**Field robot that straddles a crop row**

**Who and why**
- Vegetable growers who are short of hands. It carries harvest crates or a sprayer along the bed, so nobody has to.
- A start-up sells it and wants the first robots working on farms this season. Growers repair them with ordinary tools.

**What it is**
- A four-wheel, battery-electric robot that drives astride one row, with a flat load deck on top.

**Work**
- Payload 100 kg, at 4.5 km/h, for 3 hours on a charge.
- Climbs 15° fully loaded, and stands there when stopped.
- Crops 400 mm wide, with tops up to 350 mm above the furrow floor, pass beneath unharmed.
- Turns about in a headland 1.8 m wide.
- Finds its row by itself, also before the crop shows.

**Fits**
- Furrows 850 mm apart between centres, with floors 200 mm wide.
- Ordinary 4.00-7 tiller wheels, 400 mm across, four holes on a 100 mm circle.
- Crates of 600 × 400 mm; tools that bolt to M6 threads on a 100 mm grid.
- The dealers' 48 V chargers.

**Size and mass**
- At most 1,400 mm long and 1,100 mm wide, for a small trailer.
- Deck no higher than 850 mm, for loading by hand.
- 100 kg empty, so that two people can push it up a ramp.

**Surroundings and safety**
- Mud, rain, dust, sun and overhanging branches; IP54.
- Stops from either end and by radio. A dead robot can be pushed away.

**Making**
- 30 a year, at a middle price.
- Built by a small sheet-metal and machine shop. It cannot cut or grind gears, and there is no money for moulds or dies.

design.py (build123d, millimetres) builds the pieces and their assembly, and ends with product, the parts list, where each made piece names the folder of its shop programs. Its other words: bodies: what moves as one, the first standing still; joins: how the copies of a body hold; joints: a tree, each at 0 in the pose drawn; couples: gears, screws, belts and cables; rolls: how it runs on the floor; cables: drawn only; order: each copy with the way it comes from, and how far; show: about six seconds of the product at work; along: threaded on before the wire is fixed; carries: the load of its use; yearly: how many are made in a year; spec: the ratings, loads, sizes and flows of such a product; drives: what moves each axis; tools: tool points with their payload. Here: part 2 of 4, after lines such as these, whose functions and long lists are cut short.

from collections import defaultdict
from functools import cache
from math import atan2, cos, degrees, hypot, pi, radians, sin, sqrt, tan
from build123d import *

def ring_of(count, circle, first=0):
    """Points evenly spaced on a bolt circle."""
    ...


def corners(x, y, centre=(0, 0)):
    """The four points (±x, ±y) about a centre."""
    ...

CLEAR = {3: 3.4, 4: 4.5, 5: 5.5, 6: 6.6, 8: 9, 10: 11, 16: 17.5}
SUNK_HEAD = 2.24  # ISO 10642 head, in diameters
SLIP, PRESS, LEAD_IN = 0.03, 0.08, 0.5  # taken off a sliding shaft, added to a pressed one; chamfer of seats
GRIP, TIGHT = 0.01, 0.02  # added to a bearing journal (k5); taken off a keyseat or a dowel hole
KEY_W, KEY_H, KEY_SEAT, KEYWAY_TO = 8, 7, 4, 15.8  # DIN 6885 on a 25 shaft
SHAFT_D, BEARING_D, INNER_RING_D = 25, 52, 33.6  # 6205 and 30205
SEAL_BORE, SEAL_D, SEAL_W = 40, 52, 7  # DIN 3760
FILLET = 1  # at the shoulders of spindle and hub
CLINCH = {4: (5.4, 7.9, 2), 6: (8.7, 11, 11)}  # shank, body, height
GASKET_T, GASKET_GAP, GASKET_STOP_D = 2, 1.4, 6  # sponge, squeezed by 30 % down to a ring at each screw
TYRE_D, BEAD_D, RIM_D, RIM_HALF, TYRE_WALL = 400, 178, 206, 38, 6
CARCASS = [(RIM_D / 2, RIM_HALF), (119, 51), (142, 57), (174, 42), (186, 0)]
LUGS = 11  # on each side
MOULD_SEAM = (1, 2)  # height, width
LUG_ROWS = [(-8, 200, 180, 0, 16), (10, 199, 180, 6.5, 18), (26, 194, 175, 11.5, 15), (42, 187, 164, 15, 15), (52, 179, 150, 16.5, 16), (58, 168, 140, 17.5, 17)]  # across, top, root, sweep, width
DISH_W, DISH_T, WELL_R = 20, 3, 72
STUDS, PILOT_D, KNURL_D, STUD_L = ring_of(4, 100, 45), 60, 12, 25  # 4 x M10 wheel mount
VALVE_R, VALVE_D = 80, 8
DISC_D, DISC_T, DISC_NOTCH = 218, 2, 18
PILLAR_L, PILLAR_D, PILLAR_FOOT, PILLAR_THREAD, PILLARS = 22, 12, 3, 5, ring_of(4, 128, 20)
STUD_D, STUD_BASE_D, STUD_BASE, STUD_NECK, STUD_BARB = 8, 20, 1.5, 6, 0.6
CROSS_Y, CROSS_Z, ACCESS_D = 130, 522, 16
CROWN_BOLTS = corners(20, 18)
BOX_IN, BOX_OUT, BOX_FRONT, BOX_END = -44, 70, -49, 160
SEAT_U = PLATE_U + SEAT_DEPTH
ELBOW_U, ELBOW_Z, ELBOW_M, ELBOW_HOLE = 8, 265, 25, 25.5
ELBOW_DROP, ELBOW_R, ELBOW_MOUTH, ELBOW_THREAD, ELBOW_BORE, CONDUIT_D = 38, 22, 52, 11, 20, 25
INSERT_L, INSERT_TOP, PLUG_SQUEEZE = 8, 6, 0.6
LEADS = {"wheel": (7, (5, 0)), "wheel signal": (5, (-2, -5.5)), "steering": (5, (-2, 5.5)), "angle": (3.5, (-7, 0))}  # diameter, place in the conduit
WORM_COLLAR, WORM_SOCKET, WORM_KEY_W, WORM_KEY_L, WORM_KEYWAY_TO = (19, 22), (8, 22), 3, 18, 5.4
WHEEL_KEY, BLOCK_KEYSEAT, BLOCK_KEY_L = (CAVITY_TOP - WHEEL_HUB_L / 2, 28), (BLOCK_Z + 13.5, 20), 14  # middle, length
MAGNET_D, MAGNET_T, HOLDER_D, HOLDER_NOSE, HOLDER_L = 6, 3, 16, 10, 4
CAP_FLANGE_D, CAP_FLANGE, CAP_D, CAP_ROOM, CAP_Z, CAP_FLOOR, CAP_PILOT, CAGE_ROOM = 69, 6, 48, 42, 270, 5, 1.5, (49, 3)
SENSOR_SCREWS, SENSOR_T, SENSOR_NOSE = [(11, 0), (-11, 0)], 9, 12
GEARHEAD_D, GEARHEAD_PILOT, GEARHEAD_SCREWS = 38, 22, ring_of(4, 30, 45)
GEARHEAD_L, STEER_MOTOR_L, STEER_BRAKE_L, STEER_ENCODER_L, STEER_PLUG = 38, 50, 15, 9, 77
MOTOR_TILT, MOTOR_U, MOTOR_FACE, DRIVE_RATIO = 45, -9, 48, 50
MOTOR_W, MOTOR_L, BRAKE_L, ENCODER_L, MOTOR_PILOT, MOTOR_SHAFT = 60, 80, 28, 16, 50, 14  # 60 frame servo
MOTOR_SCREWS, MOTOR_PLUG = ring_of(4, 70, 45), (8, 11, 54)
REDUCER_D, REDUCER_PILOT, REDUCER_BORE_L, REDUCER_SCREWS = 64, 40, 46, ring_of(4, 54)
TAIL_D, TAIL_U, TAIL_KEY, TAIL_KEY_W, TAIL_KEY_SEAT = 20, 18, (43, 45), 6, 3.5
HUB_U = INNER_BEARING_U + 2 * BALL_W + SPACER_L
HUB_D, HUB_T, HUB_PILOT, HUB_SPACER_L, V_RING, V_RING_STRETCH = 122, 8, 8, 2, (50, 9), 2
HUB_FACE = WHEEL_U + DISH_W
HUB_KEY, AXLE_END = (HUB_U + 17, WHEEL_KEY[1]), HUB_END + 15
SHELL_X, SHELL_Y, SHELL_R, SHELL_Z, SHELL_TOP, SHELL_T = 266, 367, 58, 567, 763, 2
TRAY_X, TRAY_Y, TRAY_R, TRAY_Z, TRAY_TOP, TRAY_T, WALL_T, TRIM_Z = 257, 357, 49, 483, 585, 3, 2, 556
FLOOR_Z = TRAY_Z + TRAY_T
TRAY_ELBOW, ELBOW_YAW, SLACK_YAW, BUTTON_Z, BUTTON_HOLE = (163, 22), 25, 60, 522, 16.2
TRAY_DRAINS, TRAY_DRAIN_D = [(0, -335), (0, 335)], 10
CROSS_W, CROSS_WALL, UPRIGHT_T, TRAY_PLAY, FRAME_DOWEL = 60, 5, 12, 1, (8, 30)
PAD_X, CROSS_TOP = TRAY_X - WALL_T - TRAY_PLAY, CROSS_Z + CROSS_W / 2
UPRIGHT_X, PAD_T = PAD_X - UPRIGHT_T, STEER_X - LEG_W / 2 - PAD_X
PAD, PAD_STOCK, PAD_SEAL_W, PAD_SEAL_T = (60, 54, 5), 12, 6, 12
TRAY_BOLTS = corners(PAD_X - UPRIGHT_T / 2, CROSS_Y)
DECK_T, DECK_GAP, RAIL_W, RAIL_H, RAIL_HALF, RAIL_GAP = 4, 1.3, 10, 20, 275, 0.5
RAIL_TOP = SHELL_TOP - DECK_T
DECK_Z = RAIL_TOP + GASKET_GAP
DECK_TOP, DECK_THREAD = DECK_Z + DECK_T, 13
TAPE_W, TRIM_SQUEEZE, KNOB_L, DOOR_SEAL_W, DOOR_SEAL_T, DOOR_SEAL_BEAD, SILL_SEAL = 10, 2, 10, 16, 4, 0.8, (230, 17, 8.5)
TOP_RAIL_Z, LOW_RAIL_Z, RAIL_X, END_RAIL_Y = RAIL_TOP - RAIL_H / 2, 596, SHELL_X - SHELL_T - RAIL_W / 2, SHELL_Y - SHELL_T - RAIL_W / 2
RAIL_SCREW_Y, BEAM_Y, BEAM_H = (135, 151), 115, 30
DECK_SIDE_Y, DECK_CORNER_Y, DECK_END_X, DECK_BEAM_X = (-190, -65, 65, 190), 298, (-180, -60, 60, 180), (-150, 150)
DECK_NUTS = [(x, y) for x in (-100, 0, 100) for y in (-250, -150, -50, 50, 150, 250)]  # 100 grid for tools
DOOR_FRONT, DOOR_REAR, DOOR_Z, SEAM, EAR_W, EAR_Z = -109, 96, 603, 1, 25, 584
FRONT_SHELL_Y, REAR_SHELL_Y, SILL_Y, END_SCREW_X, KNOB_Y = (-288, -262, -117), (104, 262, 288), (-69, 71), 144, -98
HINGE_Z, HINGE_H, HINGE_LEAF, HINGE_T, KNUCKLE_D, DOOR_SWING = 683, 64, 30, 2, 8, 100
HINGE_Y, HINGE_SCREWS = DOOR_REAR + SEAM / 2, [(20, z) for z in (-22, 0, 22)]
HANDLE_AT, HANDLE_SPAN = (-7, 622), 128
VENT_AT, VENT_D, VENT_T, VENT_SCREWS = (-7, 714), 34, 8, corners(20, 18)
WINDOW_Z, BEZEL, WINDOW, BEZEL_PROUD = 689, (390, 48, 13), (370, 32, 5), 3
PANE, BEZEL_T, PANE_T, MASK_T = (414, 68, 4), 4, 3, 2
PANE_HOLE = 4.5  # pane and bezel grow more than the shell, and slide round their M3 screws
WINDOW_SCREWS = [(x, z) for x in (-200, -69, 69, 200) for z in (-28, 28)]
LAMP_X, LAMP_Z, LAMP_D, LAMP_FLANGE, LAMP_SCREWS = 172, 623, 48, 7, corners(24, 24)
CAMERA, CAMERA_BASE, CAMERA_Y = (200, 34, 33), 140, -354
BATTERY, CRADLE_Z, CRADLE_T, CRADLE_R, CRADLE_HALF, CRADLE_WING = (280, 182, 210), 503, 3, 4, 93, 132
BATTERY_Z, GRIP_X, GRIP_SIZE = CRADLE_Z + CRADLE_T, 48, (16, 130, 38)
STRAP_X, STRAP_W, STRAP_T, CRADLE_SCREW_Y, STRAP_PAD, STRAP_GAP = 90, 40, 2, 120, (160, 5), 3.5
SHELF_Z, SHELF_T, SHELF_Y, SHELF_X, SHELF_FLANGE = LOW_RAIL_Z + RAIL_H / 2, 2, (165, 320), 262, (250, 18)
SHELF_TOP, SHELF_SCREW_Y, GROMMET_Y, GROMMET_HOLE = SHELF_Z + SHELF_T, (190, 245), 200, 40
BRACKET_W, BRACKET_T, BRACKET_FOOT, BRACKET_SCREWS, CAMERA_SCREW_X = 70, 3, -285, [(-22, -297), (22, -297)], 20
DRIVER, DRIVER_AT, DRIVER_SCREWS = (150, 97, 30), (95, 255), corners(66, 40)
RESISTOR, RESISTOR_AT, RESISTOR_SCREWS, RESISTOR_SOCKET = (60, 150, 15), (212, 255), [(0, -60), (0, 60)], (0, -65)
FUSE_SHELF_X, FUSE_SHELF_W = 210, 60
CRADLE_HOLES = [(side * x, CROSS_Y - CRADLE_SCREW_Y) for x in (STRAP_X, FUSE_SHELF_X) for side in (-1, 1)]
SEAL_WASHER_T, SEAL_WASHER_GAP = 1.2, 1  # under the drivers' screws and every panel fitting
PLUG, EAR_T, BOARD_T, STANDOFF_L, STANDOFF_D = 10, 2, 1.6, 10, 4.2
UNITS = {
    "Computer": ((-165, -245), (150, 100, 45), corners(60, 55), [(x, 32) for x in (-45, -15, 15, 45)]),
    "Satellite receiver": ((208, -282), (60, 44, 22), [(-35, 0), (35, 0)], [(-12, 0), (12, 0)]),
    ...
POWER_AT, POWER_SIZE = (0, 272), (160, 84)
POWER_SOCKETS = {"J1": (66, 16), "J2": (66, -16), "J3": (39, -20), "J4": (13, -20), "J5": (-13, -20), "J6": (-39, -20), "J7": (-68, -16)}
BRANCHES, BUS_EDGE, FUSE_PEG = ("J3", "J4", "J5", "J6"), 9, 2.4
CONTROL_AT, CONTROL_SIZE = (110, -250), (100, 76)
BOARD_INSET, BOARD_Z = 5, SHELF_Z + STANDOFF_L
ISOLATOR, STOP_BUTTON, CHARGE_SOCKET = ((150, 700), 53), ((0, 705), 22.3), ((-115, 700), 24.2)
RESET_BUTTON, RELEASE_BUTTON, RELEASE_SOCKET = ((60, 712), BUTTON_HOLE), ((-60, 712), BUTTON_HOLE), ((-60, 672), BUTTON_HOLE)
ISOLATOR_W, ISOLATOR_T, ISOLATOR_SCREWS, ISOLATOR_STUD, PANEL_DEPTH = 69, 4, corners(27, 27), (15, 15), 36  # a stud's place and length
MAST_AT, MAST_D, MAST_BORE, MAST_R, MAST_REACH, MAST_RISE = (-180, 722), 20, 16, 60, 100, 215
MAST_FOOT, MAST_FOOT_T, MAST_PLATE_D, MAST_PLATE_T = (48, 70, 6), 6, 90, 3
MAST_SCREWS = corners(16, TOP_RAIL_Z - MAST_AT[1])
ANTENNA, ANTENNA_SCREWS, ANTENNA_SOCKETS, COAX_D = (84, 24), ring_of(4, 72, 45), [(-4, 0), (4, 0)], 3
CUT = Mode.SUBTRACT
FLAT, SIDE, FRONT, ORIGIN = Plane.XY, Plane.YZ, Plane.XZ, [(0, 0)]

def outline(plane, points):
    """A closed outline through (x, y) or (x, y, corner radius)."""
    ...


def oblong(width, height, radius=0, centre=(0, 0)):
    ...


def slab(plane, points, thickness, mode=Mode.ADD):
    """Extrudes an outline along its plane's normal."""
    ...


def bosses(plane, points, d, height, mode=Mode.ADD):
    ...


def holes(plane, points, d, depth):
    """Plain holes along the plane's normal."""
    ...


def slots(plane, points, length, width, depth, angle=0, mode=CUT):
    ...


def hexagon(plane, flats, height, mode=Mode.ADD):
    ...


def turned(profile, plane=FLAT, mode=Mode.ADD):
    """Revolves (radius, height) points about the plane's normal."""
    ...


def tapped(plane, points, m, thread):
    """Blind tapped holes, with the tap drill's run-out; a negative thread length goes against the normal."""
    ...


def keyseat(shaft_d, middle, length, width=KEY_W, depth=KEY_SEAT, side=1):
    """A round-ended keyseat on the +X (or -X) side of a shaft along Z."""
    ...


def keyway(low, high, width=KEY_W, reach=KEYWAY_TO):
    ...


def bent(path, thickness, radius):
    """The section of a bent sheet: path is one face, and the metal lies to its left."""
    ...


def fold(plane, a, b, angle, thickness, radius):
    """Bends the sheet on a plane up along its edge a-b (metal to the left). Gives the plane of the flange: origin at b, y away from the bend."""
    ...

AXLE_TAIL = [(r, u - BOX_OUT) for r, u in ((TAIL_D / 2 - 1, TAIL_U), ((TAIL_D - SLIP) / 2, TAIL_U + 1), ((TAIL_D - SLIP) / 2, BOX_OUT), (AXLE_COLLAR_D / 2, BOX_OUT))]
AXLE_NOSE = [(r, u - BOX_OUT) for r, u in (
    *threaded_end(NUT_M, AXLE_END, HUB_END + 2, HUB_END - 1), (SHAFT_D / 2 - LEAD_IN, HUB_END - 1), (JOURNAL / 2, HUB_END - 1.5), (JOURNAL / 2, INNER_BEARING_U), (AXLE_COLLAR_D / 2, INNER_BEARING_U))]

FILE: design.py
def make_axle():
    """Its keyed tail goes into the reducer's hollow output"""
    with BuildPart() as part:
        turned([(0, TAIL_U - BOX_OUT), *AXLE_TAIL, *AXLE_NOSE[::-1], (0, AXLE_END - BOX_OUT)])
        for side in (1, -1):
            keyseat(SHAFT_D, HUB_KEY[0] - BOX_OUT, HUB_KEY[1], side=side)
        keyseat(TAIL_D, TAIL_KEY[0] - BOX_OUT, TAIL_KEY[1], TAIL_KEY_W, TAIL_KEY_SEAT)
    return part.part


HUB_BACK = HUB_U + HUB_SPACER_L - HUB_FACE
HUB_OUTSIDE = [
    (SEAL_BORE / 2 - LEAD_IN, HUB_BACK), (SEAL_BORE / 2, HUB_BACK + 1.5), (SEAL_BORE / 2, -HUB_T, FILLET), (HUB_D / 2, -HUB_T),
    (HUB_D / 2, 0), ((PILOT_D - 0.1) / 2, 0), ((PILOT_D - 0.1) / 2, HUB_PILOT - 1), (PILOT_D / 2 - 1, HUB_PILOT)]
HUB_INSIDE = [(SHAFT_D / 2 + LEAD_IN, HUB_BACK), (SHAFT_D / 2, HUB_BACK + LEAD_IN), (SHAFT_D / 2, HUB_PILOT)]


def make_hub():
    """Wheel mount 4 x M10 on a 100 circle, pilot 60, at height 0. The boss is hardened as the seal's track."""
    with BuildPart() as part:
        turned(HUB_OUTSIDE + HUB_INSIDE[::-1])
        slab(FLAT.offset(HUB_BACK), oblong(2 * KEYWAY_TO, KEY_W), HUB_PILOT - HUB_BACK, CUT)  # two keys in a tight seat, 100 MPa at 115 Nm
        holes(FLAT, STUDS, KNURL_D, -HUB_T)
    return part.part


def make_wheel_disc():
    """Snaps onto the rim, so that its notch stays over the valve however the wheel is bolted on."""
    with BuildPart() as part:
        bosses(FLAT, ORIGIN, DISC_D, DISC_T)
        slots(FLAT, [(DISC_D / 2, 0)], DISC_D - 2 * VALVE_R + DISC_NOTCH, DISC_NOTCH, DISC_T)
    return part.part


# ======== Tray and frame, in the product frame unless flat

RESISTOR_HOLES = [(side * RESISTOR_AT[0] + x, RESISTOR_AT[1] + y) for side in (1, -1) for x, y in RESISTOR_SCREWS]
FLOOR_SCREWS = [p for centre in corners(*DRIVER_AT) for p in ((centre[0] + x, centre[1] + y) for x, y in DRIVER_SCREWS)] + RESISTOR_HOLES


def round_pad(beyond, centre=(0, 0)):
    return oblong(PAD[0] + 2 * beyond, PAD[1] + 2 * beyond, PAD[2] + beyond, centre)


def make_tray_floor():
    with BuildPart() as part:
        slab(FLAT, oblong(2 * (TRAY_X - WALL_T), 2 * (TRAY_Y - WALL_T), TRAY_R - WALL_T), TRAY_T)
        holes(FLAT, corners(*TRAY_ELBOW), ELBOW_HOLE, TRAY_T)
        holes(FLAT, FLOOR_SCREWS, CLEAR[4], TRAY_T)
        holes(FLAT, TRAY_BOLTS, CLEAR[6], TRAY_T)
        holes(FLAT, TRAY_DRAINS, TRAY_DRAIN_D, TRAY_T)
    return part.part


def make_tray_wall():
    """Half of the tray's side; the hole takes the red button in front and a vent plug behind."""
    with BuildPart() as part:
        slab(FLAT.offset(TRAY_Z), bent([(-TRAY_X, 0), (-TRAY_X, -TRAY_Y), (TRAY_X, -TRAY_Y), (TRAY_X, 0)], WALL_T, TRAY_R - WALL_T), TRAY_TOP - TRAY_Z)
        slab(SIDE.offset(-TRAY_X), round_pad(TRAY_PLAY, (-CROSS_Y, CROSS_Z)), 2 * TRAY_X, CUT)  # the pads pass through
        holes(FRONT.offset(TRAY_Y), [(0, BUTTON_Z)], BUTTON_HOLE, -WALL_T)
    return part.part


def make_cross_tube():
    """Carries the body across from arch to arch"""
    with BuildPart() as part:
        Box(2 * UPRIGHT_X, CROSS_W, CROSS_W)
        Box(2 * UPRIGHT_X, CROSS_W - 2 * CROSS_WALL, CROSS_W - 2 * CROSS_WALL, mode=CUT)
        holes(FLAT, CRADLE_HOLES, 5, CROSS_W)
    return part.part


UPRIGHT_SCREWS = [(y - CROSS_Y, z - CROSS_Z) for y in RAIL_SCREW_Y for z in (LOW_RAIL_Z, TOP_RAIL_Z)]


def make_upright():
    """End plate of a cross tube; it stands on the tray floor and is carried up to the deck"""
    half, foot, top, notch, seat = CROSS_W / 2, FLOOR_Z - CROSS_Z, RAIL_TOP - CROSS_Z, BEAM_Y - CROSS_Y, DECK_Z - BEAM_H - CROSS_Z
    gap = RAIL_W / 2 + 0.15
    with BuildPart() as part:
        slab(FLAT, [(-half, foot), (half, foot), (half, top), (notch + gap, top), (notch + gap, seat), (notch - gap, seat), (notch - gap, top), (-half, top)], UPRIGHT_T)
        slots(FLAT, [(0, (LOW_RAIL_Z - CROSS_Z + seat) / 2)], 100, 32, UPRIGHT_T, 90)
        holes(FLAT, CROWN_BOLTS, 8, UPRIGHT_T)
        holes(FLAT, ORIGIN, FRAME_DOWEL[0] - TIGHT, UPRIGHT_T)
        holes(FLAT, UPRIGHT_SCREWS, CLEAR[5], UPRIGHT_T)
        tapped(FRONT.offset(-foot), [(0, UPRIGHT_T / 2)], 6, -14)
    return part.part


def pad_blank(thickness):
    with BuildPart() as part:
        slab(FLAT, round_pad(0), thickness)
    return part.part


def make_pad():
    """Bears on upright and crown, bare metal on metal, and is located with them by one dowel"""
    blank = pad_blank(PAD_T)
    with BuildPart() as part:
        add(blank)
        holes(FLAT, CROWN_BOLTS, CLEAR[8], PAD_T)
        holes(FLAT, ORIGIN, FRAME_DOWEL[0] + SLIP, PAD_T)
    return part.part


def make_pad_seal():
    """Sponge round a pad, squeezed between tray and crown"""
    with BuildPart() as part:
        slab(FLAT, round_pad(PAD_SEAL_W), PAD_SEAL_T)
        slab(FLAT, round_pad(0), PAD_SEAL_T, CUT)
    return part.part


def rail(half_length, height, across, down):
    """Flat bar along Y with M5 threads across it and blind M4 threads from above"""
    with BuildPart() as part:
        Box(RAIL_W, 2 * half_length, height)
        if across:
            holes(SIDE.offset(-RAIL_W / 2), [(y, 0) for y in across], 5, RAIL_W)
        tapped(FLAT.offset(height / 2), [(0, y) for y in down], 4, -DECK_THREAD)
    return part.part


SHELL_SCREW_Y = [y for y in FRONT_SHELL_Y + REAR_SHELL_Y if abs(y) < RAIL_HALF]
SIDE_RAIL_Y = (KNOB_Y, *RAIL_SCREW_Y, *(-y for y in RAIL_SCREW_Y))
TOP_RAIL = (RAIL_HALF, RAIL_H, (*SIDE_RAIL_Y, *SHELL_SCREW_Y), DECK_SIDE_Y)
LOW_RAIL = (SHELL_Y - SHELL_R - 4, RAIL_H, SIDE_RAIL_Y + FRONT_SHELL_Y + REAR_SHELL_Y + SILL_Y, (*SHELF_SCREW_Y, *(-y for y in SHELF_SCREW_Y)))
DECK_BEAM = (PAD_X - 2, BEAM_H, (), DECK_BEAM_X)
END_RAIL_ACROSS = [(x, TOP_RAIL_Z) for x in (-END_SCREW_X, END_SCREW_X, *(MAST_AT[0] + x for x, z in MAST_SCREWS if z > 0))]
END_RAIL_DOWN = [(x, END_RAIL_Y) for x in DECK_END_X] + [(x, DECK_CORNER_Y) for x in (-RAIL_X, RAIL_X)]


def make_top_rail():
    return rail(*TOP_RAIL)


def make_low_rail():
    return rail(*LOW_RAIL)


def make_end_rail():
    """Bent round the shell's corners, so that the deck's gasket has a seat all round"""
    x, y, start = SHELL_X - SHELL_T, SHELL_Y - SHELL_T, RAIL_HALF + RAIL_GAP
    with BuildPart() as part:
        slab(FLAT.offset(RAIL_TOP - RAIL_H), bent([(x, start), (x, y), (-x, y), (-x, start)], RAIL_W, SHELL_R - SHELL_T - RAIL_W), RAIL_H)
        holes(FRONT.offset(-y), END_RAIL_ACROSS, 5, RAIL_W)
        holes(SIDE.offset(-x), [(REAR_SHELL_Y[-1], TOP_RAIL_Z)], 5, 2 * x)
        tapped(FLAT.offset(RAIL_TOP), END_RAIL_DOWN, 4, -DECK_THREAD)
    return part.part


def make_deck_beam():
    return rail(*DECK_BEAM)


DECK_SCREWS = [(s * x, s * y) for s in (-1, 1) for x, y in (*((RAIL_X, y) for y in DECK_SIDE_Y), *END_RAIL_DOWN)]
BEAM_SCREWS = [(x, y) for x in DECK_BEAM_X for y in (-BEAM_Y, BEAM_Y)]


def deck_outline(beyond=0):
    inset = SHELL_T + DECK_GAP - beyond
    return oblong(2 * (SHELL_X - inset), 2 * (SHELL_Y - inset), SHELL_R - inset)


def make_deck():
    """Lies inside the shells on a face gasket"""
    with BuildPart() as part:
        slab(FLAT, deck_outline(), DECK_T)
        holes(FLAT, DECK_SCREWS + BEAM_SCREWS, CLEAR[4], DECK_T)
        holes(FLAT, DECK_NUTS, CLINCH[6][0], DECK_T)
    return part.part


# ======== Yellow shell


def shell_sheet(way, seam_y, screw_y):
    """A U of sheet round the front (way -1) or the rear (way 1), with its fixing holes."""
    path = [(way * SHELL_X, seam_y), (way * SHELL_X, way * SHELL_Y), (-way * SHELL_X, way * SHELL_Y), (-way * SHELL_X, seam_y)]
    slab(FLAT.offset(SHELL_Z), bent(path, SHELL_T, SHELL_R - SHELL_T), SHELL_TOP - SHELL_Z)
    holes(SIDE.offset(-SHELL_X), [(y, z) for y in screw_y for z in (LOW_RAIL_Z, TOP_RAIL_Z)], CLEAR[5], 2 * SHELL_X)
    holes(FRONT.offset(-way * SHELL_Y), [(x, TOP_RAIL_Z) for x in (-END_SCREW_X, END_SCREW_X)], CLEAR[5], way * SHELL_T)


def make_front_shell():
    face = FRONT.offset(SHELL_Y)
    with BuildPart() as part:
        shell_sheet(-1, DOOR_FRONT - SEAM, FRONT_SHELL_Y)
        slab(face, oblong(BEZEL[0] + 2, BEZEL[1] + 0.6, BEZEL[2] + 0.3, (0, WINDOW_Z)), -SHELL_T, CUT)  # the bezel grows lengthwise in the sun
        holes(face, [(x, WINDOW_Z + z) for x, z in WINDOW_SCREWS], CLEAR[3], -SHELL_T)
        for x in (-LAMP_X, LAMP_X):
            holes(face, [(x, LAMP_Z)], LAMP_D + 0.6, -SHELL_T)
            holes(face, [(x + a, LAMP_Z + b) for a, b in LAMP_SCREWS], CLEAR[3], -SHELL_T)
    return part.part


PANEL_NUTS = [(ISOLATOR[0][0] + x, ISOLATOR[0][1] + z) for x, z in ISOLATOR_SCREWS] + [(MAST_AT[0] + x, MAST_AT[1] + z) for x, z in MAST_SCREWS if z < 0]


def make_rear_shell():
    panel = FRONT.offset(-SHELL_Y)
    with BuildPart() as part:
        shell_sheet(1, DOOR_REAR + SEAM, REAR_SHELL_Y)
        holes(SIDE.offset(-SHELL_X), [(HINGE_Y + y, HINGE_Z + z) for y, z in HINGE_SCREWS], CLINCH[4][0], 2 * SHELL_X)
        for spot, d in (ISOLATOR, STOP_BUTTON, CHARGE_SOCKET, RESET_BUTTON, RELEASE_BUTTON, RELEASE_SOCKET, (MAST_AT, MAST_BORE)):
            holes(panel, [spot], d, SHELL_T)
        holes(panel, END_RAIL_ACROSS[2:], CLEAR[5], SHELL_T)
        holes(panel, PANEL_NUTS, CLINCH[4][0], SHELL_T)
    return part.part


def make_mast():
    """Tube that takes the antenna's two leads down into the body"""
    with BuildPart() as part:
        with BuildLine(SIDE) as path:
            FilletPolyline((0, 0), (MAST_REACH, 0), (MAST_REACH, MAST_RISE), radius=MAST_R)
        with BuildSketch(FRONT):
            Circle(MAST_D / 2)
            Circle(MAST_BORE / 2, mode=CUT)
        sweep(path=path.line)
    return part.part


def make_mast_foot():
    """Its upper screws go through the shell into the end rail"""
    with BuildPart() as part:
        slab(FLAT, oblong(*MAST_FOOT), MAST_FOOT_T)
        holes(FLAT, ORIGIN, MAST_BORE, MAST_FOOT_T)
        holes(FLAT, MAST_SCREWS[:2], CLEAR[5], MAST_FOOT_T)
        holes(FLAT, MAST_SCREWS[2:], CLEAR[4], MAST_FOOT_T)
    return part.part


def make_mast_plate():
    """The antenna's seat and ground plane"""
    with BuildPart() as part:
        bosses(FLAT, ORIGIN, MAST_PLATE_D, MAST_PLATE_T)
        holes(FLAT, ORIGIN, MAST_BORE, MAST_PLATE_T)
        holes(FLAT, ANTENNA_SCREWS, CLEAR[4], MAST_PLATE_T)
    return part.part


HANDLE_SCREWS = [(HANDLE_AT[0] + s * HANDLE_SPAN / 2, HANDLE_AT[1]) for s in (-1, 1)]


def make_door():
    """Flat, drawn in (y, z); an ear reaches down to the lower knob."""
    ear = DOOR_FRONT + EAR_W
    with BuildPart() as part:
        slab(FLAT, [(DOOR_FRONT, EAR_Z, 1), (ear, EAR_Z, 3), (ear, DOOR_Z, 3), (DOOR_REAR, DOOR_Z, 1), (DOOR_REAR, SHELL_TOP, 1), (DOOR_FRONT, SHELL_TOP, 1)], SHELL_T)
        holes(FLAT, [(KNOB_Y, LOW_RAIL_Z), (KNOB_Y, TOP_RAIL_Z)], CLEAR[5], SHELL_T)
        holes(FLAT, [(HINGE_Y - y, HINGE_Z + z) for y, z in HINGE_SCREWS], CLINCH[4][0], SHELL_T)
        holes(FLAT, HANDLE_SCREWS, CLEAR[8], SHELL_T)
        holes(FLAT, [VENT_AT], VENT_D + 0.6, SHELL_T)
        holes(FLAT, [(VENT_AT[0] + y, VENT_AT[1] + z) for y, z in VENT_SCREWS], CLEAR[3], SHELL_T)
    return part.part


def make_sill():
    ear = DOOR_FRONT + EAR_W + SEAM
    with BuildPart() as part:
        slab(FLAT, [(DOOR_FRONT, SHELL_Z), (DOOR_REAR, SHELL_Z), (DOOR_REAR, DOOR_Z - SEAM), (ear, DOOR_Z - SEAM, 2), (ear, EAR_Z - SEAM, 4), (DOOR_FRONT, EAR_Z - SEAM)], SHELL_T)
        holes(FLAT, [(y, LOW_RAIL_Z) for y in SILL_Y], CLEAR[5], SHELL_T)
    return part.part


def make_bezel():
    """Comes through the shell from behind."""
    with BuildPart() as part:
        slab(FLAT, oblong(*BEZEL), SHELL_T + BEZEL_PROUD)
        fillet(part.edges().group_by(Axis.Z)[-1], 2)
        slab(FLAT, oblong(*PANE), -BEZEL_T)
        slab(FLAT.offset(-BEZEL_T), oblong(*WINDOW), BEZEL_T + SHELL_T + BEZEL_PROUD, CUT)
        holes(FLAT, WINDOW_SCREWS, PANE_HOLE, -BEZEL_T)
    return part.part


def make_pane():
    with BuildPart() as part:
        slab(FLAT, oblong(*PANE), PANE_T)
        holes(FLAT, WINDOW_SCREWS, PANE_HOLE, PANE_T)
    return part.part


def make_window_mask():
    """Matt black behind the pane, against reflections; only the camera looks through it."""
    with BuildPart() as part:
        slab(FLAT, oblong(*PANE), MASK_T)
        slots(FLAT, ORIGIN, CAMERA[0] - 10, WINDOW[1] - 4, MASK_T)
        holes(FLAT, WINDOW_SCREWS, CLEAR[3], MASK_T)
    return part.part


def make_pane_gasket():
    """Between bezel and pane"""
    with BuildPart() as part:
        slab(FLAT, oblong(*PANE), GASKET_T)
        slab(FLAT, oblong(WINDOW[0] + 2, WINDOW[1] + 2, WINDOW[2]), GASKET_T, CUT)
        holes(FLAT, WINDOW_SCREWS, GASKET_STOP_D, GASKET_T)
    return part.part


# ======== Battery cradle and shelves


def make_cradle():
    """Hangs between the cross tubes; a tab at each end stops the battery"""
    t, half, wall, tab = CRADLE_T, BATTERY[0] / 2 - CRADLE_R + 0.5, CRADLE_HALF + CRADLE_T, 40
    path = [(-CRADLE_WING, CROSS_TOP), (-wall, CROSS_TOP), (-wall, CRADLE_Z), (wall, CRADLE_Z), (wall, CROSS_TOP), (CRADLE_WING, CROSS_TOP)]
    with BuildPart() as part:
        slab(SIDE.offset(-half), bent(path, t, CRADLE_R), 2 * half)
        for s in (-1, 1):
            slab(fold(FLAT.offset(CRADLE_Z), (s * half, -s * tab), (s * half, s * tab), 90, t, CRADLE_R), [(0, 0), (2 * tab, 0), (2 * tab, 20, 4), (0, 20, 4)], t)
        holes(FLAT.offset(CROSS_TOP), corners(STRAP_X, CRADLE_SCREW_Y), CLEAR[5], t)
    return part.part


STRAP_FOOT, STRAP_TOP, STRAP_SIDE = CROSS_TOP + CRADLE_T, BATTERY_Z + BATTERY[2] + STRAP_GAP, CRADLE_HALF + 1
STRAP_PATH = [(-CRADLE_WING, STRAP_FOOT), (-STRAP_SIDE, STRAP_FOOT), (-STRAP_SIDE, STRAP_TOP), (STRAP_SIDE, STRAP_TOP), (STRAP_SIDE, STRAP_FOOT), (CRADLE_WING, STRAP_FOOT)]


def make_strap():
    """Holds the battery down through a sponge pad"""
    with BuildPart() as part:
        slab(SIDE.offset(-STRAP_W / 2), bent(STRAP_PATH, STRAP_T, STRAP_T), STRAP_W)
        holes(FLAT.offset(STRAP_FOOT), [(0, -CRADLE_SCREW_Y), (0, CRADLE_SCREW_Y)], CLEAR[5], STRAP_T)
    return part.part


def board_screws(centre, size):
    """One at each corner; a long board has a pair in the middle too."""
    x, y = size[0] / 2 - BOARD_INSET, size[1] / 2 - BOARD_INSET
    return corners(x, y, centre) + [(centre[0], centre[1] + side * y) for side in (1, -1) if x > 50]


def unit_screws(name):
    (x, y), _, screws, _ = UNITS[name]
    return [(x + a, y + b) for a, b in screws]


def shelf_screws(way):
    return [(x, way * y) for x in (-RAIL_X, RAIL_X) for y in SHELF_SCREW_Y]


def units_on(way):
    """The units on the front shelf (way -1), the fuse shelf (0) or the rear shelf (1)."""
    return [name for name, ((_, y), *_) in UNITS.items() if (y > CROSS_Y) - (y < -CROSS_Y) == way]


def shelf_nuts(way):
    return [p for name in units_on(way) for p in unit_screws(name)] + (BRACKET_SCREWS if way < 0 else [])


def shelf(way, board):
    """Lies on the low rails, with a stiffening flange down each long edge"""
    t, (near, far), (half, drop) = SHELF_T, sorted(way * y for y in SHELF_Y), SHELF_FLANGE
    under = FLAT.offset(SHELF_Z)
    with BuildPart() as part:
        slab(SIDE.offset(-half), bent([(far, SHELF_TOP - drop), (far, SHELF_TOP), (near, SHELF_TOP), (near, SHELF_TOP - drop)], t, t), 2 * half)
        slab(under, oblong(2 * SHELF_X + 2, far - near - 4 * t, 6, (0, (near + far) / 2)), t)
        holes(under, shelf_screws(way), CLEAR[4], t)
        holes(under, shelf_nuts(way), CLINCH[4][0], t)
        holes(under, board_screws(*board), STANDOFF_D, t)
        holes(under, [(0, way * GROMMET_Y)], GROMMET_HOLE, t)
    return part.part


def make_front_shelf():
    return shelf(-1, (CONTROL_AT, CONTROL_SIZE))


def make_rear_shelf():
    return shelf(1, (POWER_AT, POWER_SIZE))


def make_fuse_shelf():
    """Bridges the cross tubes right behind the left door, so that the fuses are changed through it"""
    side = [(CRADLE_WING, CROSS_TOP), (STRAP_SIDE, CROSS_TOP), (STRAP_SIDE, SHELF_Z)]
    with BuildPart() as part:
        slab(SIDE.offset(FUSE_SHELF_X - FUSE_SHELF_W / 2), bent([(-y, z) for y, z in side] + side[::-1], SHELF_T, SHELF_T), FUSE_SHELF_W)
        holes(FLAT.offset(CROSS_TOP), [(FUSE_SHELF_X, -CRADLE_SCREW_Y), (FUSE_SHELF_X, CRADLE_SCREW_Y)], CLEAR[5], SHELF_T)
        holes(FLAT.offset(SHELF_Z), shelf_nuts(0), CLINCH[4][0], SHELF_T)
    return part.part


CAMERA_BACK = CAMERA_Y + CAMERA[2]


def make_camera_bracket():
    """The slots let the camera be levelled"""
    with BuildPart() as part:
        slab(SIDE.offset(-BRACKET_W / 2), bent([(CAMERA_BACK, WINDOW_Z + 18), (CAMERA_BACK, SHELF_TOP), (BRACKET_FOOT, SHELF_TOP)], BRACKET_T, CRADLE_R), BRACKET_W)
        holes(FLAT.offset(SHELF_TOP), BRACKET_SCREWS, CLEAR[4], BRACKET_T)
        slots(FRONT.offset(-CAMERA_BACK), [(-CAMERA_SCREW_X, WINDOW_Z), (CAMERA_SCREW_X, WINDOW_Z)], 10, CLEAR[4], -BRACKET_T, 90)
    return part.part


def bare_board(size, pegs=()):
    with BuildPart() as part:
        slab(FLAT, oblong(*size), BOARD_T)
        holes(FLAT, board_screws((0, 0), size), 3.2, BOARD_T)
        if pegs:
            holes(FLAT, pegs, FUSE_PEG, BOARD_T)
    return part.part


def make_power_board():
    """Shares the 48 V among four fused branches"""
    return bare_board(POWER_SIZE, [(POWER_SOCKETS[name][0], BUS_EDGE) for name in BRANCHES])


def make_controller_board():
    """Motion controller with CAN, radio input and lamp switch"""
    return bare_board(CONTROL_SIZE)


# ======== Bought parts

HEADS = {  # head diameter, head height, key
    "Cap": {3: (5.5, 3, 2.5), 4: (7, 4, 3), 5: (8.5, 5, 4), 6: (10, 6, 5), 8: (13, 8, 6), 16: (24, 16, 14)},
    "Button": {3: (5.7, 1.65, 2), 4: (7.6, 2.2, 2.5), 5: (9.5, 2.75, 3), 8: (14, 4.4, 5)},
    "Countersunk": {m: (SUNK_HEAD * m, (SUNK_HEAD - 1) * m / 2, key) for m, key in ((3, 2), (4, 2.5), (5, 3), (6, 4))},
}
INSERT_NUTS = {3: (5.5, 2.4, 4), 10: (16, 8.4, 11.4)}  # across flats, height of the hexagon, height


def make_screw(kind, m, length):
    d, high, key = HEADS[kind][m]
    head = {"Cap": [(m / 2, 0), (d / 2, 0), (d / 2, 0.9 * high), (0.45 * d, high), (0, high)],
            "Button": [(m / 2, 0), (d / 2, 0), (d / 2, 0.15 * high), (0.42 * d, 0.6 * high), (0.7 * key, high), (0, high)],
            "Countersunk": [(m / 2, -high), (d / 2, 0), (0, 0)]}[kind]
    with BuildPart() as part:
        turned([(0, -length), (m / 2, -length), *head])
        hexagon(FLAT.offset(head[-1][1]), key, -0.55 * high, CUT)
    return part.part


def make_wheel_stud():
    """Pressed into the hub from behind; its knurl is drawn plain."""
    knurl = (KNURL_D + PRESS) / 2
    with BuildPart() as part:
        turned([(0, 4), (9, 4, 1), (9, 0), (knurl, 0), (knurl, 2 - HUB_T), (5, 1 - HUB_T), (5, -STUD_L), (0, -STUD_L)])
    return part.part


def nut(m, flats, height):
    with BuildPart() as part:
        hexagon(FLAT, flats, height)
        Hole(m / 2)
    return part.part


def make_insert_nut(m):
    """ISO 10511, with a nylon insert."""
    flats, body, height = INSERT_NUTS[m]
    with BuildPart() as part:
        hexagon(FLAT, flats, body)
        turned([(0, body), (0.47 * flats, body), (0.4 * flats, height), (0, height)])
        Hole(m / 2)
    return part.part


def make_ring(bore, d, height):
    """Washer, shim, standoff or bearing ring."""
    with BuildPart() as part:
        turned([(bore / 2, 0), (d / 2, 0), (d / 2, height), (bore / 2, height)])
    return part.part


def make_pin(d, length):
    with BuildPart() as part:
        turned([(0, 0), (d / 2 - 0.6, 0), (d / 2, 0.6), (d / 2, length - 0.6), (d / 2 - 0.6, length), (0, length)])
    return part.part


def make_magnet():
    with BuildPart() as part:
        bosses(FLAT, ORIGIN, MAGNET_D, MAGNET_T)
    return part.part


def make_key(width, height, length):
    with BuildPart() as part:
        slots(FLAT, ORIGIN, length, width, height, mode=Mode.ADD)
    return part.part


def make_block_key():
    """Round below, square above, so that three quarters of it bear."""
    with BuildPart() as part:
        bosses(FLAT, [(KEY_W / 2, 0)], KEY_W, KEY_H)
        slab(FLAT, oblong(BLOCK_KEY_L - KEY_W / 2, KEY_W, centre=((BLOCK_KEY_L + KEY_W / 2) / 2, 0)), KEY_H)
    return part.part


def make_clinch_nut():
    shank, d, height = CLINCH[4]
    with BuildPart() as part:
        turned([(2, -0.9), (shank / 2, -0.9), (shank / 2, 0), (d / 2, 0), (d / 2, height), (2, height)])
    return part.part

def make_deck_nut():
    """Closed at its foot, so that no rain gets in; its knurled shank is drawn plain"""
    shank, d, height = CLINCH[6]
    with BuildPart() as part:
        bosses(FLAT, ORIGIN, d, height)
        bosses(FLAT, ORIGIN, shank + PRESS, -2)
        holes(FLAT.offset(-2), ORIGIN, 6, height)
    return part.part


def make_sponge(length, width, thickness):
    with BuildPart() as part:
        slab(FLAT, oblong(length, width), thickness)
    return part.part


def make_lead_insert():
    """Slit rubber plug that grips the four leads in each elbow"""
    with BuildPart() as part:
        bosses(FLAT.offset(INSERT_TOP), ORIGIN, ELBOW_BORE + PLUG_SQUEEZE, -INSERT_L)
        for d, spot in LEADS.values():
            holes(FLAT.offset(INSERT_TOP), [spot], d, -INSERT_L)
    return part.part


def make_door_seal():
    """A frame behind the door's seams, between the rails; the door shuts on its bead all round"""
    width, height = DOOR_REAR - DOOR_FRONT + SEAM, TOP_RAIL_Z - LOW_RAIL_Z - RAIL_H
    inset = lambda sides, ends: oblong(width - 2 * sides, height - 2 * ends, centre=(0, height / 2))
    with BuildPart() as part:
        slab(FLAT, inset(4, 0.5), DOOR_SEAL_BEAD)
        slab(FLAT, inset(7, 3), DOOR_SEAL_BEAD, CUT)
        slab(FLAT, inset(-DOOR_SEAL_W / 2, 0), -DOOR_SEAL_T)
        slab(FLAT, inset(DOOR_SEAL_W / 2, 3.5), -DOOR_SEAL_T, CUT)
    return part.part


def make_mast_grommet():
    """Slit rubber plug through shell and mast foot; it grips the antenna's leads and shuts the tube"""
    length = SHELL_T + MAST_FOOT_T - 1
    with BuildPart() as part:
        bosses(FLAT, ORIGIN, MAST_BORE + PLUG_SQUEEZE, length)
        bosses(FLAT, ORIGIN, MAST_D, -SHELL_T)
        holes(FLAT.offset(-SHELL_T), ANTENNA_SOCKETS, COAX_D, SHELL_T + length)
    return part.part


def make_antenna():
    """Its gasket and two sockets are underneath"""
    d, height = ANTENNA
    with BuildPart() as part:
        turned([(0, 0), (d / 2, 0), (d / 2, height, 12), (0, height)])
        bosses(FLAT, ANTENNA_SOCKETS, 6, -PLUG)
        holes(FLAT, ANTENNA_SCREWS, 4, 8)
    return part.part


def make_drain():
    """Snaps into the tray floor; its bill lets water out and none in"""
    r = TRAY_DRAIN_D / 2
    with BuildPart() as part:
        turned([(r - 2, TRAY_T + 0.8), (r + 0.8, TRAY_T + 0.3), (r + 0.8, TRAY_T), (r, TRAY_T), (r, 0), (r + 2, 0), (r + 2, -2), (r - 1, -2), (1.2, -7), (0.2, -7), (r - 2, -2)])
    return part.part


def make_pillar():
    """Slit socket for a stud of the wheel disc"""
    top, catch, throat = PILLAR_L - STUD_BASE, PILLAR_L - STUD_NECK, STUD_D / 2 - STUD_BARB + SLIP
    with BuildPart() as part:
        turned([(0, -PILLAR_THREAD), (2.5, -PILLAR_THREAD), (2.5, 0), (PILLAR_D / 2, 0), (PILLAR_D / 2, top), (throat + 0.7, top), (throat, top - 1.2), (throat, catch),
                (throat + STUD_BARB, catch - STUD_BARB), (throat + STUD_BARB, PILLAR_FOOT), (0, PILLAR_FOOT)])
        hexagon(FLAT, PILLAR_D + 1, PILLAR_FOOT)
        for angle in (0, 90):
            slots(FLAT.offset(PILLAR_FOOT), ORIGIN, PILLAR_D + 4, 1, top, angle)
    return part.part


def make_disc_stud():
    """Bonded to the back of the wheel disc; it leads in at 15 degrees and holds at 45"""
    head, neck = STUD_D / 2, STUD_D / 2 - STUD_BARB
    with BuildPart() as part:
        turned([(0, 0), (STUD_BASE_D / 2, 0), (STUD_BASE_D / 2, -STUD_BASE), (neck, -STUD_BASE), (neck, -STUD_NECK), (head, -STUD_NECK - STUD_BARB), (head, -7.5), (head - 1.1, -11.5), (0, -11.5)])
    return part.part


def make_race(size, outer):
    """One ring of a ball bearing (bore, outside, width)."""
    bore, d, width = size
    r, face = (bore + 0.32 * (d - bore)) / 2 + 0.05 * outer, d / 2 if outer else bore / 2
    with BuildPart() as part:
        turned([(face, 0), (r, 0), (r, 0.3 * width), (r + 0.2 * width, width / 2), (r, 0.7 * width), (r, width), (face, width)])
    return part.part


def make_cone(size):
    """Cone of a taper roller bearing with its rollers; the wide end is down."""
    bore, total, width, _ = size
    with BuildPart() as part:
        turned([(bore / 2 + FILLET, 0), (19, 0), (19, total - 14), (23.4, total - 14), (20.4, total - 2), (17, total - 2), (17, width), (bore / 2, width), (bore / 2, FILLET)])
    return part.part


def make_cup(size):
    _, total, _, width = size
    with BuildPart() as part:
        turned([(19.95 + width / 4, total - width), (BEARING_D / 2, total - width), (BEARING_D / 2, total), (19.95, total)])
    return part.part


def make_lock_nut():
    """KM5, with a locking insert."""
    with BuildPart() as part:
        turned([(SHAFT_D / 2, 0), (16, 0), (19, 2), (19, 7), (SHAFT_D / 2, 7)])
        with PolarLocations(19, 4):
            Box(4, 5, 14, mode=CUT)
    return part.part


def make_lip_seal():
    bore, rim = SEAL_BORE / 2, SEAL_D / 2
    lip, case, web = bore + 1.5, rim - 2, SEAL_W - 2
    with BuildPart() as part:
        turned([(bore, 1), (lip, 1), (lip, web), (case, web), (case, 0), (rim, 0), (rim, SEAL_W), (bore, SEAL_W)])
    return part.part


def make_v_ring():
    """Stretched onto the hub, it turns with it and throws mud off; its lip, drawn free, runs on the face of the wheel seal"""
    bore, rim, width = (SEAL_BORE - V_RING_STRETCH) / 2, V_RING[0] / 2, V_RING[1]
    with BuildPart() as part:
        turned([(bore + FILLET, 0), (rim, 0), (rim, 4.5), (bore + 3, 4.5), (rim, width - 1), (rim - 0.5, width), (bore, 5.5), (bore, FILLET)])
    return part.part


def make_angle_sensor():
    with BuildPart() as part:
        bosses(FLAT, ORIGIN, 30, -SENSOR_T)
        bosses(FLAT, ORIGIN, SENSOR_NOSE - 0.1, CAP_PILOT)
        slab(FLAT.offset(-1), oblong(9, 8, 1, (0, -17)), 1 - SENSOR_T)
        holes(FLAT, SENSOR_SCREWS, CLEAR[3], -SENSOR_T)
    return part.part


def make_gearhead():
    """The steering gearmotor's parts share one frame: mounting face at 0, shaft up."""
    with BuildPart() as part:
        turned([(0, -GEARHEAD_L), (GEARHEAD_D / 2, -GEARHEAD_L), (GEARHEAD_D / 2, 0), ((GEARHEAD_PILOT - SLIP) / 2, 0), ((GEARHEAD_PILOT - SLIP) / 2, 2), (4.05, 2), (4.05, -12), (0, -12)])
        holes(FLAT, GEARHEAD_SCREWS, 3, -6)
    return part.part


def make_steering_motor():
    with BuildPart() as part:
        bosses(FLAT.offset(-GEARHEAD_L), ORIGIN, GEARHEAD_D, -STEER_MOTOR_L)
        slab(FLAT.offset(-STEER_PLUG), oblong(14, 12, 2, (GEARHEAD_D / 2 + 3, 0)), -10)
    return part.part


def make_steering_brake():
    with BuildPart() as part:
        bosses(FLAT.offset(-GEARHEAD_L - STEER_MOTOR_L), ORIGIN, GEARHEAD_D - 2, -STEER_BRAKE_L)
    return part.part


def make_steering_encoder():
    with BuildPart() as part:
        bosses(FLAT.offset(-GEARHEAD_L - STEER_MOTOR_L - STEER_BRAKE_L), ORIGIN, GEARHEAD_D - 5, -STEER_ENCODER_L)
    return part.part


def make_gearhead_shaft():
    """Sold with its key."""
    with BuildPart() as part:
        bosses(FLAT.offset(-12), ORIGIN, WORM_SOCKET[0] - TIGHT, 40)
        slots(SIDE, [(0, 18)], WORM_KEY_L, WORM_KEY_W, WORM_KEYWAY_TO - 0.2, 90, Mode.ADD)
    return part.part


REDUCER_DEPTH, PLANETS_Z = SEAT_U - MOTOR_U, -REDUCER_BORE_L - 3
REDUCER_INPUT = Plane((MOTOR_FACE, 0, -REDUCER_DEPTH), (0, 0, 1), (-1, 0, 0))


def make_reducer_case():
    """Output face at 0, looking up; the motor comes on from +X."""
    with BuildPart() as part:
        turned([(0, 3), ((REDUCER_PILOT - SLIP) / 2, 3), ((REDUCER_PILOT - SLIP) / 2, 0), (REDUCER_D / 2, 0), (REDUCER_D / 2, -41), (29, -41), (29, -REDUCER_DEPTH - 29, 28), (0, -REDUCER_DEPTH - 29)])
        bosses(REDUCER_INPUT, ORIGIN, 50, MOTOR_FACE - 4)
        slab(REDUCER_INPUT, oblong(MOTOR_W, MOTOR_W, 5), 12)
        turned([(0, 3), (15.05, 3), (15.05, -13.95), (22.05, -13.95), (22.05, PLANETS_Z - 0.05), (7.05, PLANETS_Z - 0.05), (7.05, -REDUCER_DEPTH), (0, -REDUCER_DEPTH)], mode=CUT)
        turned([(0, 0), (MOTOR_PILOT / 2, 0), (MOTOR_PILOT / 2, 3.5), (13.05, 3.5), (13.05, 33), (8.05, 33), (8.05, MOTOR_FACE + 5), (0, MOTOR_FACE + 5)], REDUCER_INPUT, CUT)
        holes(REDUCER_INPUT, MOTOR_SCREWS, 5, 12)
        holes(FLAT, ring_of(4, 2 * REDUCER_SCREWS[0][0], MOTOR_TILT), 5, -10)
    return part.part


def make_reducer_output():
    """Hollow output with its planet carrier."""
    with BuildPart() as part:
        turned([(TAIL_D / 2, 3), (15, 3), (15, -14), (22, -14), (22, PLANETS_Z), (7, PLANETS_Z), (7, 8.05 - REDUCER_DEPTH), (0, 8.05 - REDUCER_DEPTH), (0, -REDUCER_BORE_L), (TAIL_D / 2, -REDUCER_BORE_L)])
        keyway(-REDUCER_BORE_L, 3, TAIL_KEY_W, TAIL_D / 2 + 2.8)
    return part.part


def make_reducer_input():
    """Keyed sleeve and bevel pinion, in the motor's frame."""
    with BuildPart() as part:
        turned([(MOTOR_SHAFT / 2, 5), (13, 5), (13, 33), (8, 33), (8, MOTOR_FACE), (0, MOTOR_FACE), (0, 30), (MOTOR_SHAFT / 2, 30)])
        slab(FLAT.offset(5), oblong(9.3, 5, centre=(4.65, 0)), 25, CUT)
    return part.part


def make_drive_motor():
    """60 frame: pilot 50, four M5 on a 70 circle. Flange at 0, shaft up, two sockets on +X."""
    with BuildPart() as part:
        slab(FLAT, oblong(MOTOR_W, MOTOR_W, 5), -MOTOR_L)
        for x, y in corners(26, 26):
            slab(FLAT.offset(-8), oblong(14, 14, 5, (x, y)), 8 - MOTOR_L, CUT)
        bosses(FLAT, ORIGIN, MOTOR_PILOT - SLIP, 3)
        turned([(0, 3), (7.05, 3), (7.05, -12), (16, -12), (16, -68), (5.05, -68), (5.05, -MOTOR_L), (0, -MOTOR_L)], mode=CUT)
        holes(FLAT, MOTOR_SCREWS, CLEAR[5], -8)
        for side in (-1, 1):
            slab(FLAT.offset(-MOTOR_PLUG[2]), oblong(2 * MOTOR_PLUG[0], 14, 2, (MOTOR_W / 2 + MOTOR_PLUG[0] - 1, side * MOTOR_PLUG[1])), -14)
    return part.part


def make_drive_rotor():
    with BuildPart() as part:
        tail = -MOTOR_L - BRAKE_L - 8
        turned([(0, 30), (MOTOR_SHAFT / 2, 30), (MOTOR_SHAFT / 2, -12), (15.5, -12), (15.5, -68), (5, -68), (5, tail), (0, tail)])
        slab(FLAT.offset(8), oblong(9, 5, centre=(4.5, 0)), 20)
    return part.part


def make_drive_brake():
    with BuildPart() as part:
        bosses(FLAT.offset(-MOTOR_L), ORIGIN, 56, -BRAKE_L)
        Hole(5.05)
    return part.part


def make_drive_encoder():
    with BuildPart() as part:
        face = FLAT.offset(-MOTOR_L - BRAKE_L)
        bosses(face, ORIGIN, 44, -ENCODER_L)
        holes(face, ORIGIN, 10.1, -9)
    return part.part


def carcass(inset):
    """The tyre's section, from bead to bead."""
    (r0, w0), (r1, w1), (r2, w2), (r3, w3), (r4, _) = CARCASS
    with BuildSketch(FRONT) as sketch:
        with BuildLine():
            Polyline((BEAD_D / 2, 0), (BEAD_D / 2, w0 - 1.5 * inset), (r0 + 0.3 * inset, w0 - 1.5 * inset))
            ThreePointArc((r0 + 0.3 * inset, w0 - 1.5 * inset), (r1 + 0.4 * inset, w1 - 1.1 * inset), (r2, w2 - inset))
            ThreePointArc((r2, w2 - inset), (r3 - 0.7 * inset, w3 - 0.7 * inset), (r4 - inset, 0))
            mirror(about=FRONT)
        make_face()
    return sketch.sketch


def lug(side):
    """One curved bar of the chevron, lofted across the tread."""
    sections = []
    for across, top, root, sweep_angle, width in LUG_ROWS:
        plane = FLAT.offset(side * across).rotated((0, 0, -sweep_angle))
        foot = width / 2 + min(0.3 * (top - root), 7)
        sections.append(outline(plane, [(root, -foot), (top, -width / 2), (top, width / 2), (root, foot)]))
    with BuildPart() as part:
        loft(sections)
    return part.part


def make_tyre():
    left, right = lug(1), lug(-1)
    with BuildPart() as part:
        revolve(carcass(0), Axis.Z)
        turned(oblong(2 * MOULD_SEAM[0], MOULD_SEAM[1], centre=CARCASS[-1]))
        with PolarLocations(0, LUGS):
            add(left)
        with PolarLocations(0, LUGS, 180 / LUGS):
            add(right)
        revolve(carcass(TYRE_WALL), Axis.Z, mode=CUT)
    return part.part


def make_rim():
    lip, bead, w, face = RIM_D / 2, BEAD_D / 2, RIM_HALF, DISH_W + DISH_T
    with BuildPart() as part:
        turned([(lip, -w), (bead, -w), (bead, -24), (WELL_R, -18, 3), (WELL_R, 18, 3), (bead, 24), (bead, w), (lip, w), (lip, w + 3, 2), (bead - 2, w + 3, 4), (bead - 2, 25.5, 2), (80, face),
                (PILOT_D / 2, face), (PILOT_D / 2, DISH_W), (WELL_R - 2, DISH_W, 3), (WELL_R - 2, -19.5, 5), (bead - 2, -25.5, 2), (bead - 2, -w - 3, 4), (lip, -w - 3, 2)])
        holes(FLAT.offset(DISH_W), STUDS, CLEAR[10], DISH_T)
        holes(FLAT.offset(DISH_W), PILLARS, 5, DISH_T)
        holes(FLAT.offset(10), [(VALVE_R, 0)], VALVE_D, 18)
    return part.part


def make_valve():
    with BuildPart() as part:
        turned([(0, 14), (6, 14), (6, 19), (VALVE_D / 2, 19), (VALVE_D / 2, 25), (5.5, 25), (VALVE_D / 2, 50), (5, 50), (5, 64, 2), (0, 64)])
    return part.part


def make_seal_washer(m):
    return make_ring(m, m + 4, SEAL_WASHER_T)


def seal_room(m, way=1):
    """Room for the sealing washer under a fitting's shoulder."""
    turned([(m / 2, 0), (m / 2 + 6, 0), (m / 2 + 6, way * SEAL_WASHER_GAP), (m / 2, way * SEAL_WASHER_GAP)], mode=CUT)


def make_elbow():
    """M25 x 1.5 thread up through the panel at 0; the conduit comes in along X."""
    with BuildPart() as part:
        with BuildLine(FRONT) as path:
            FilletPolyline((0, 0), (0, -ELBOW_DROP), (ELBOW_R + 6, -ELBOW_DROP), radius=ELBOW_R)
        with BuildSketch():
            Circle(13.5)
        sweep(path=path.line)
        hexagon(FLAT, 30, -6)
        bosses(FLAT, ORIGIN, ELBOW_M, ELBOW_THREAD)
        seal_room(ELBOW_M, -1)
        mouth = SIDE.offset(ELBOW_MOUTH).shift_origin((ELBOW_MOUTH, 0, -ELBOW_DROP))
        turned([(0, 0), (15, 0), (17, -3), (17, -24), (15.5, -24), (15.5, -27), (17.5, -27), (17.5, -32), (0, -32)], mouth)
        bosses(mouth.offset(-5), ring_of(12, 33), 3, -18)
        with BuildSketch():
            Circle(ELBOW_BORE / 2)
        sweep(path=path.line, mode=CUT)
        holes(FLAT, ORIGIN, ELBOW_BORE, ELBOW_THREAD)
        holes(mouth, ORIGIN, CONDUIT_D + 0.5, ELBOW_R + 5 - ELBOW_MOUTH)
    return part.part


def make_edge_seal():
    """Profile round the tray, on which the shells stand."""
    height = SHELL_Z - TRIM_Z + TRIM_SQUEEZE
    with BuildPart() as part:
        slab(FLAT, oblong(2 * SHELL_X + 0.6, 2 * SHELL_Y + 0.6, SHELL_R), height)
        fillet(part.edges().group_by(Axis.Z)[0], 2)
        slab(FLAT, oblong(2 * TRAY_X, 2 * TRAY_Y, TRAY_R), height, CUT)
    return part.part


def make_deck_seal():
    """Sponge tape under the deck's rim, which the screws squeeze onto the rails"""
    with BuildPart() as part:
        slab(FLAT, deck_outline(), -GASKET_T)
        slab(FLAT, deck_outline(-TAPE_W), -GASKET_T, CUT)
        holes(FLAT, DECK_SCREWS, GASKET_STOP_D, -GASKET_T)
    return part.part


def make_leaf(way):
    """One leaf of the door hinge, about the pin: way 1 lies on the shell and holds the pin, -1 on the door."""
    r, step = KNUCKLE_D / 2, HINGE_H / 5
    with BuildPart() as part:
        slab(SIDE.offset(-r), oblong(HINGE_LEAF - r - 0.5, HINGE_H, 1.5, (way * (HINGE_LEAF + r + 0.5) / 2, 0)), HINGE_T)
        for k in (-2, 0, 2) if way > 0 else (-1, 1):
            level = FLAT.offset((k - 0.5) * step + 0.05)
            bosses(level, ORIGIN, KNUCKLE_D, step - 0.1)
            slab(level, oblong(HINGE_T, r + 2, centre=(HINGE_T / 2 - r, way * (r + 3) / 2)), step - 0.1)
        if way > 0:
            Cylinder(2, HINGE_H - 0.1)
        else:
            Hole(2.05)
        holes(SIDE.offset(-r), [(way * y, z) for y, z in HINGE_SCREWS], CLEAR[4], HINGE_T)
    return part.part


def make_handle():
    with BuildPart() as part:
        slab(FRONT.offset(-13), [(-74, 0), (-54, 0), (-46, 30, 8), (46, 30, 8), (54, 0), (74, 0), (60, 45, 12), (-60, 45, 12)], 26)
        fillet([e for e in part.edges() if abs(e.center().Y) > 12 and e.center().Z > 1], 3)
        holes(FLAT, [(-HANDLE_SPAN / 2, 0), (HANDLE_SPAN / 2, 0)], 8, 12)
    return part.part


def make_knob():
    with BuildPart() as part:
        turned([(0, -KNOB_L), (2.5, -KNOB_L), (2.5, 0), (5, 0), (5, 5), (11, 5), (11, 11, 1), (0, 11)])
    return part.part


def make_vent():
    with BuildPart() as part:
        slab(FLAT, oblong(50, 42, 3), -VENT_T)
        bosses(FLAT, ORIGIN, VENT_D, 1)
        holes(FLAT, VENT_SCREWS, 3, 0.5 - VENT_T)
    return part.part


def make_lamp():
    with BuildPart() as part:
        turned([(0, 6), (LAMP_D / 2, 6, 3), (LAMP_D / 2, 0), (21, 0), (21, -20), (5, -20), (5, -26), (0, -26)])
        slab(FLAT, oblong(57, 57, 4), -LAMP_FLANGE)
        holes(FLAT, LAMP_SCREWS, CLEAR[3], -LAMP_FLANGE)
    return part.part


def make_camera():
    """Its back is at 0."""
    with BuildPart() as part:
        slots(FLAT, ORIGIN, CAMERA[0], CAMERA[1], CAMERA[2], mode=Mode.ADD)
        slots(FLAT.offset(CAMERA[2]), ORIGIN, CAMERA[0] - 4, CAMERA[1] - 4, -1.5)
        bosses(FLAT.offset(CAMERA[2] - 1.5), [(-CAMERA_BASE / 2, 0), (CAMERA_BASE / 2, 0)], 18, 1.5)
        slab(FLAT, oblong(14, 8, 1, (-60, 0)), -PLUG)
        holes(FLAT, [(-CAMERA_SCREW_X, 0), (CAMERA_SCREW_X, 0)], 4, 8)
    return part.part


PUSH_HEAD = [(11, 0), (11, 5, 1), (8, 5), (8, 8, 1)]


def make_panel_part(m, head, body_length):
    """A fitting with its (radius, height) head on the panel at 0, and a threaded neck and terminals behind."""
    with BuildPart() as part:
        turned([(0, -body_length), (m / 2 - 1.5, -body_length), (m / 2 - 1.5, -12), (m / 2, -12), (m / 2, 0), *head, (0, head[-1][1])])
        seal_room(m)
    return part.part


def make_isolator():
    """Flange and gasket lie on the panel at 0; two M8 studs stand on its back"""
    x, length = ISOLATOR_STUD
    with BuildPart() as part:
        slab(FLAT, oblong(ISOLATOR_W, ISOLATOR_W, 6), ISOLATOR_T)
        turned([(0, -PANEL_DEPTH), (ISOLATOR[1] / 2 - 0.5, -PANEL_DEPTH), (ISOLATOR[1] / 2 - 0.5, 14, 3), (0, 14)])
        slab(FLAT.offset(14), oblong(44, 12, 4), 18)
        bosses(FLAT.offset(-PANEL_DEPTH), [(-x, 0), (x, 0)], 8, -length)
        holes(FLAT, ISOLATOR_SCREWS, CLEAR[4], ISOLATOR_T)
    return part.part


def make_grommet():
    with BuildPart() as part:
        r = GROMMET_HOLE / 2
        turned([(r - 3, -2), (r + 2, -2), (r + 2, 0), (r, 0), (r, SHELF_T), (r + 3, SHELF_T), (r + 3, SHELF_T + 2), (r - 3, SHELF_T + 2)])
    return part.part


BATTERY_SOCKETS = {"plus": (1, -10, 185), "minus": (1, 60, 185), "charge": (-1, 50, 185), "data": (1, -50, 185)}  # end, y, height


def make_battery():
    """Two handles on its lid lift it out between the deck beams."""
    (width, span, rise), top = GRIP_SIZE, BATTERY[2]
    with BuildPart() as part:
        slab(FLAT, oblong(*BATTERY[:2], 10), BATTERY[2])
        fillet(part.edges().group_by(Axis.Z)[0], 5)
        for end, y, z in BATTERY_SOCKETS.values():
            bosses(SIDE.offset(end * BATTERY[0] / 2), [(y, z)], 18, end * PLUG)
        for x in (-GRIP_X, GRIP_X):
            slab(SIDE.offset(x - width / 2), bent([(span / 2, top), (span / 2, top + rise), (-span / 2, top + rise), (-span / 2, top)], 8, 6), width)
    return part.part


DRIVER_SOCKETS = {"wheel": (58, -30), "wheel signal": (58, -10), "steering": (58, 10), "angle": (58, 30), "supply": (-50, 0), "bus": (-50, 28), "bus on": (-50, -28)}


def electronics_case(size, sockets):
    slab(FLAT, oblong(*size[:2], 4), size[2])
    for socket in sockets:
        slab(FLAT.offset(size[2]), oblong(12, 12, 1.5, socket), PLUG)


def make_motor_driver():
    """Screwed from below to the tray floor, which is its heat sink."""
    with BuildPart() as part:
        electronics_case(DRIVER, DRIVER_SOCKETS.values())
        holes(FLAT, DRIVER_SCREWS, 4, 8)
    return part.part


def make_brake_resistor():
    """Flat, in an aluminium case; the tray floor is its heat sink."""
    with BuildPart() as part:
        electronics_case(RESISTOR, [RESISTOR_SOCKET])
        holes(FLAT, RESISTOR_SCREWS, 4, 8)
    return part.part


def make_unit(size, screws, sockets):
    """An electronics case on a base plate that is screwed down from above, with its keyed plugs on top."""
    plate = [max(size[k], 2 * max(p[k] for p in screws) + 10) for k in (0, 1)]
    with BuildPart() as part:
        slab(FLAT, oblong(*plate, 4), EAR_T)
        electronics_case(size, sockets)
        holes(FLAT, screws, CLEAR[4], EAR_T)
    return part.part


# ======== Where each copy goes, and in which order

UP, DOWN, OUT, IN, AFT, FORE = (0, 0, 1), (0, 0, -1), (1, 0, 0), (-1, 0, 0), (0, 1, 0), (0, -1, 0)
places, bodies, joins, screw_sizes = defaultdict(list), {"frame": []}, [], {}
joints, couples, drives, cables = [], [], [], []


def listed(vector):
    return [round(v, 4) + 0 for v in vector]
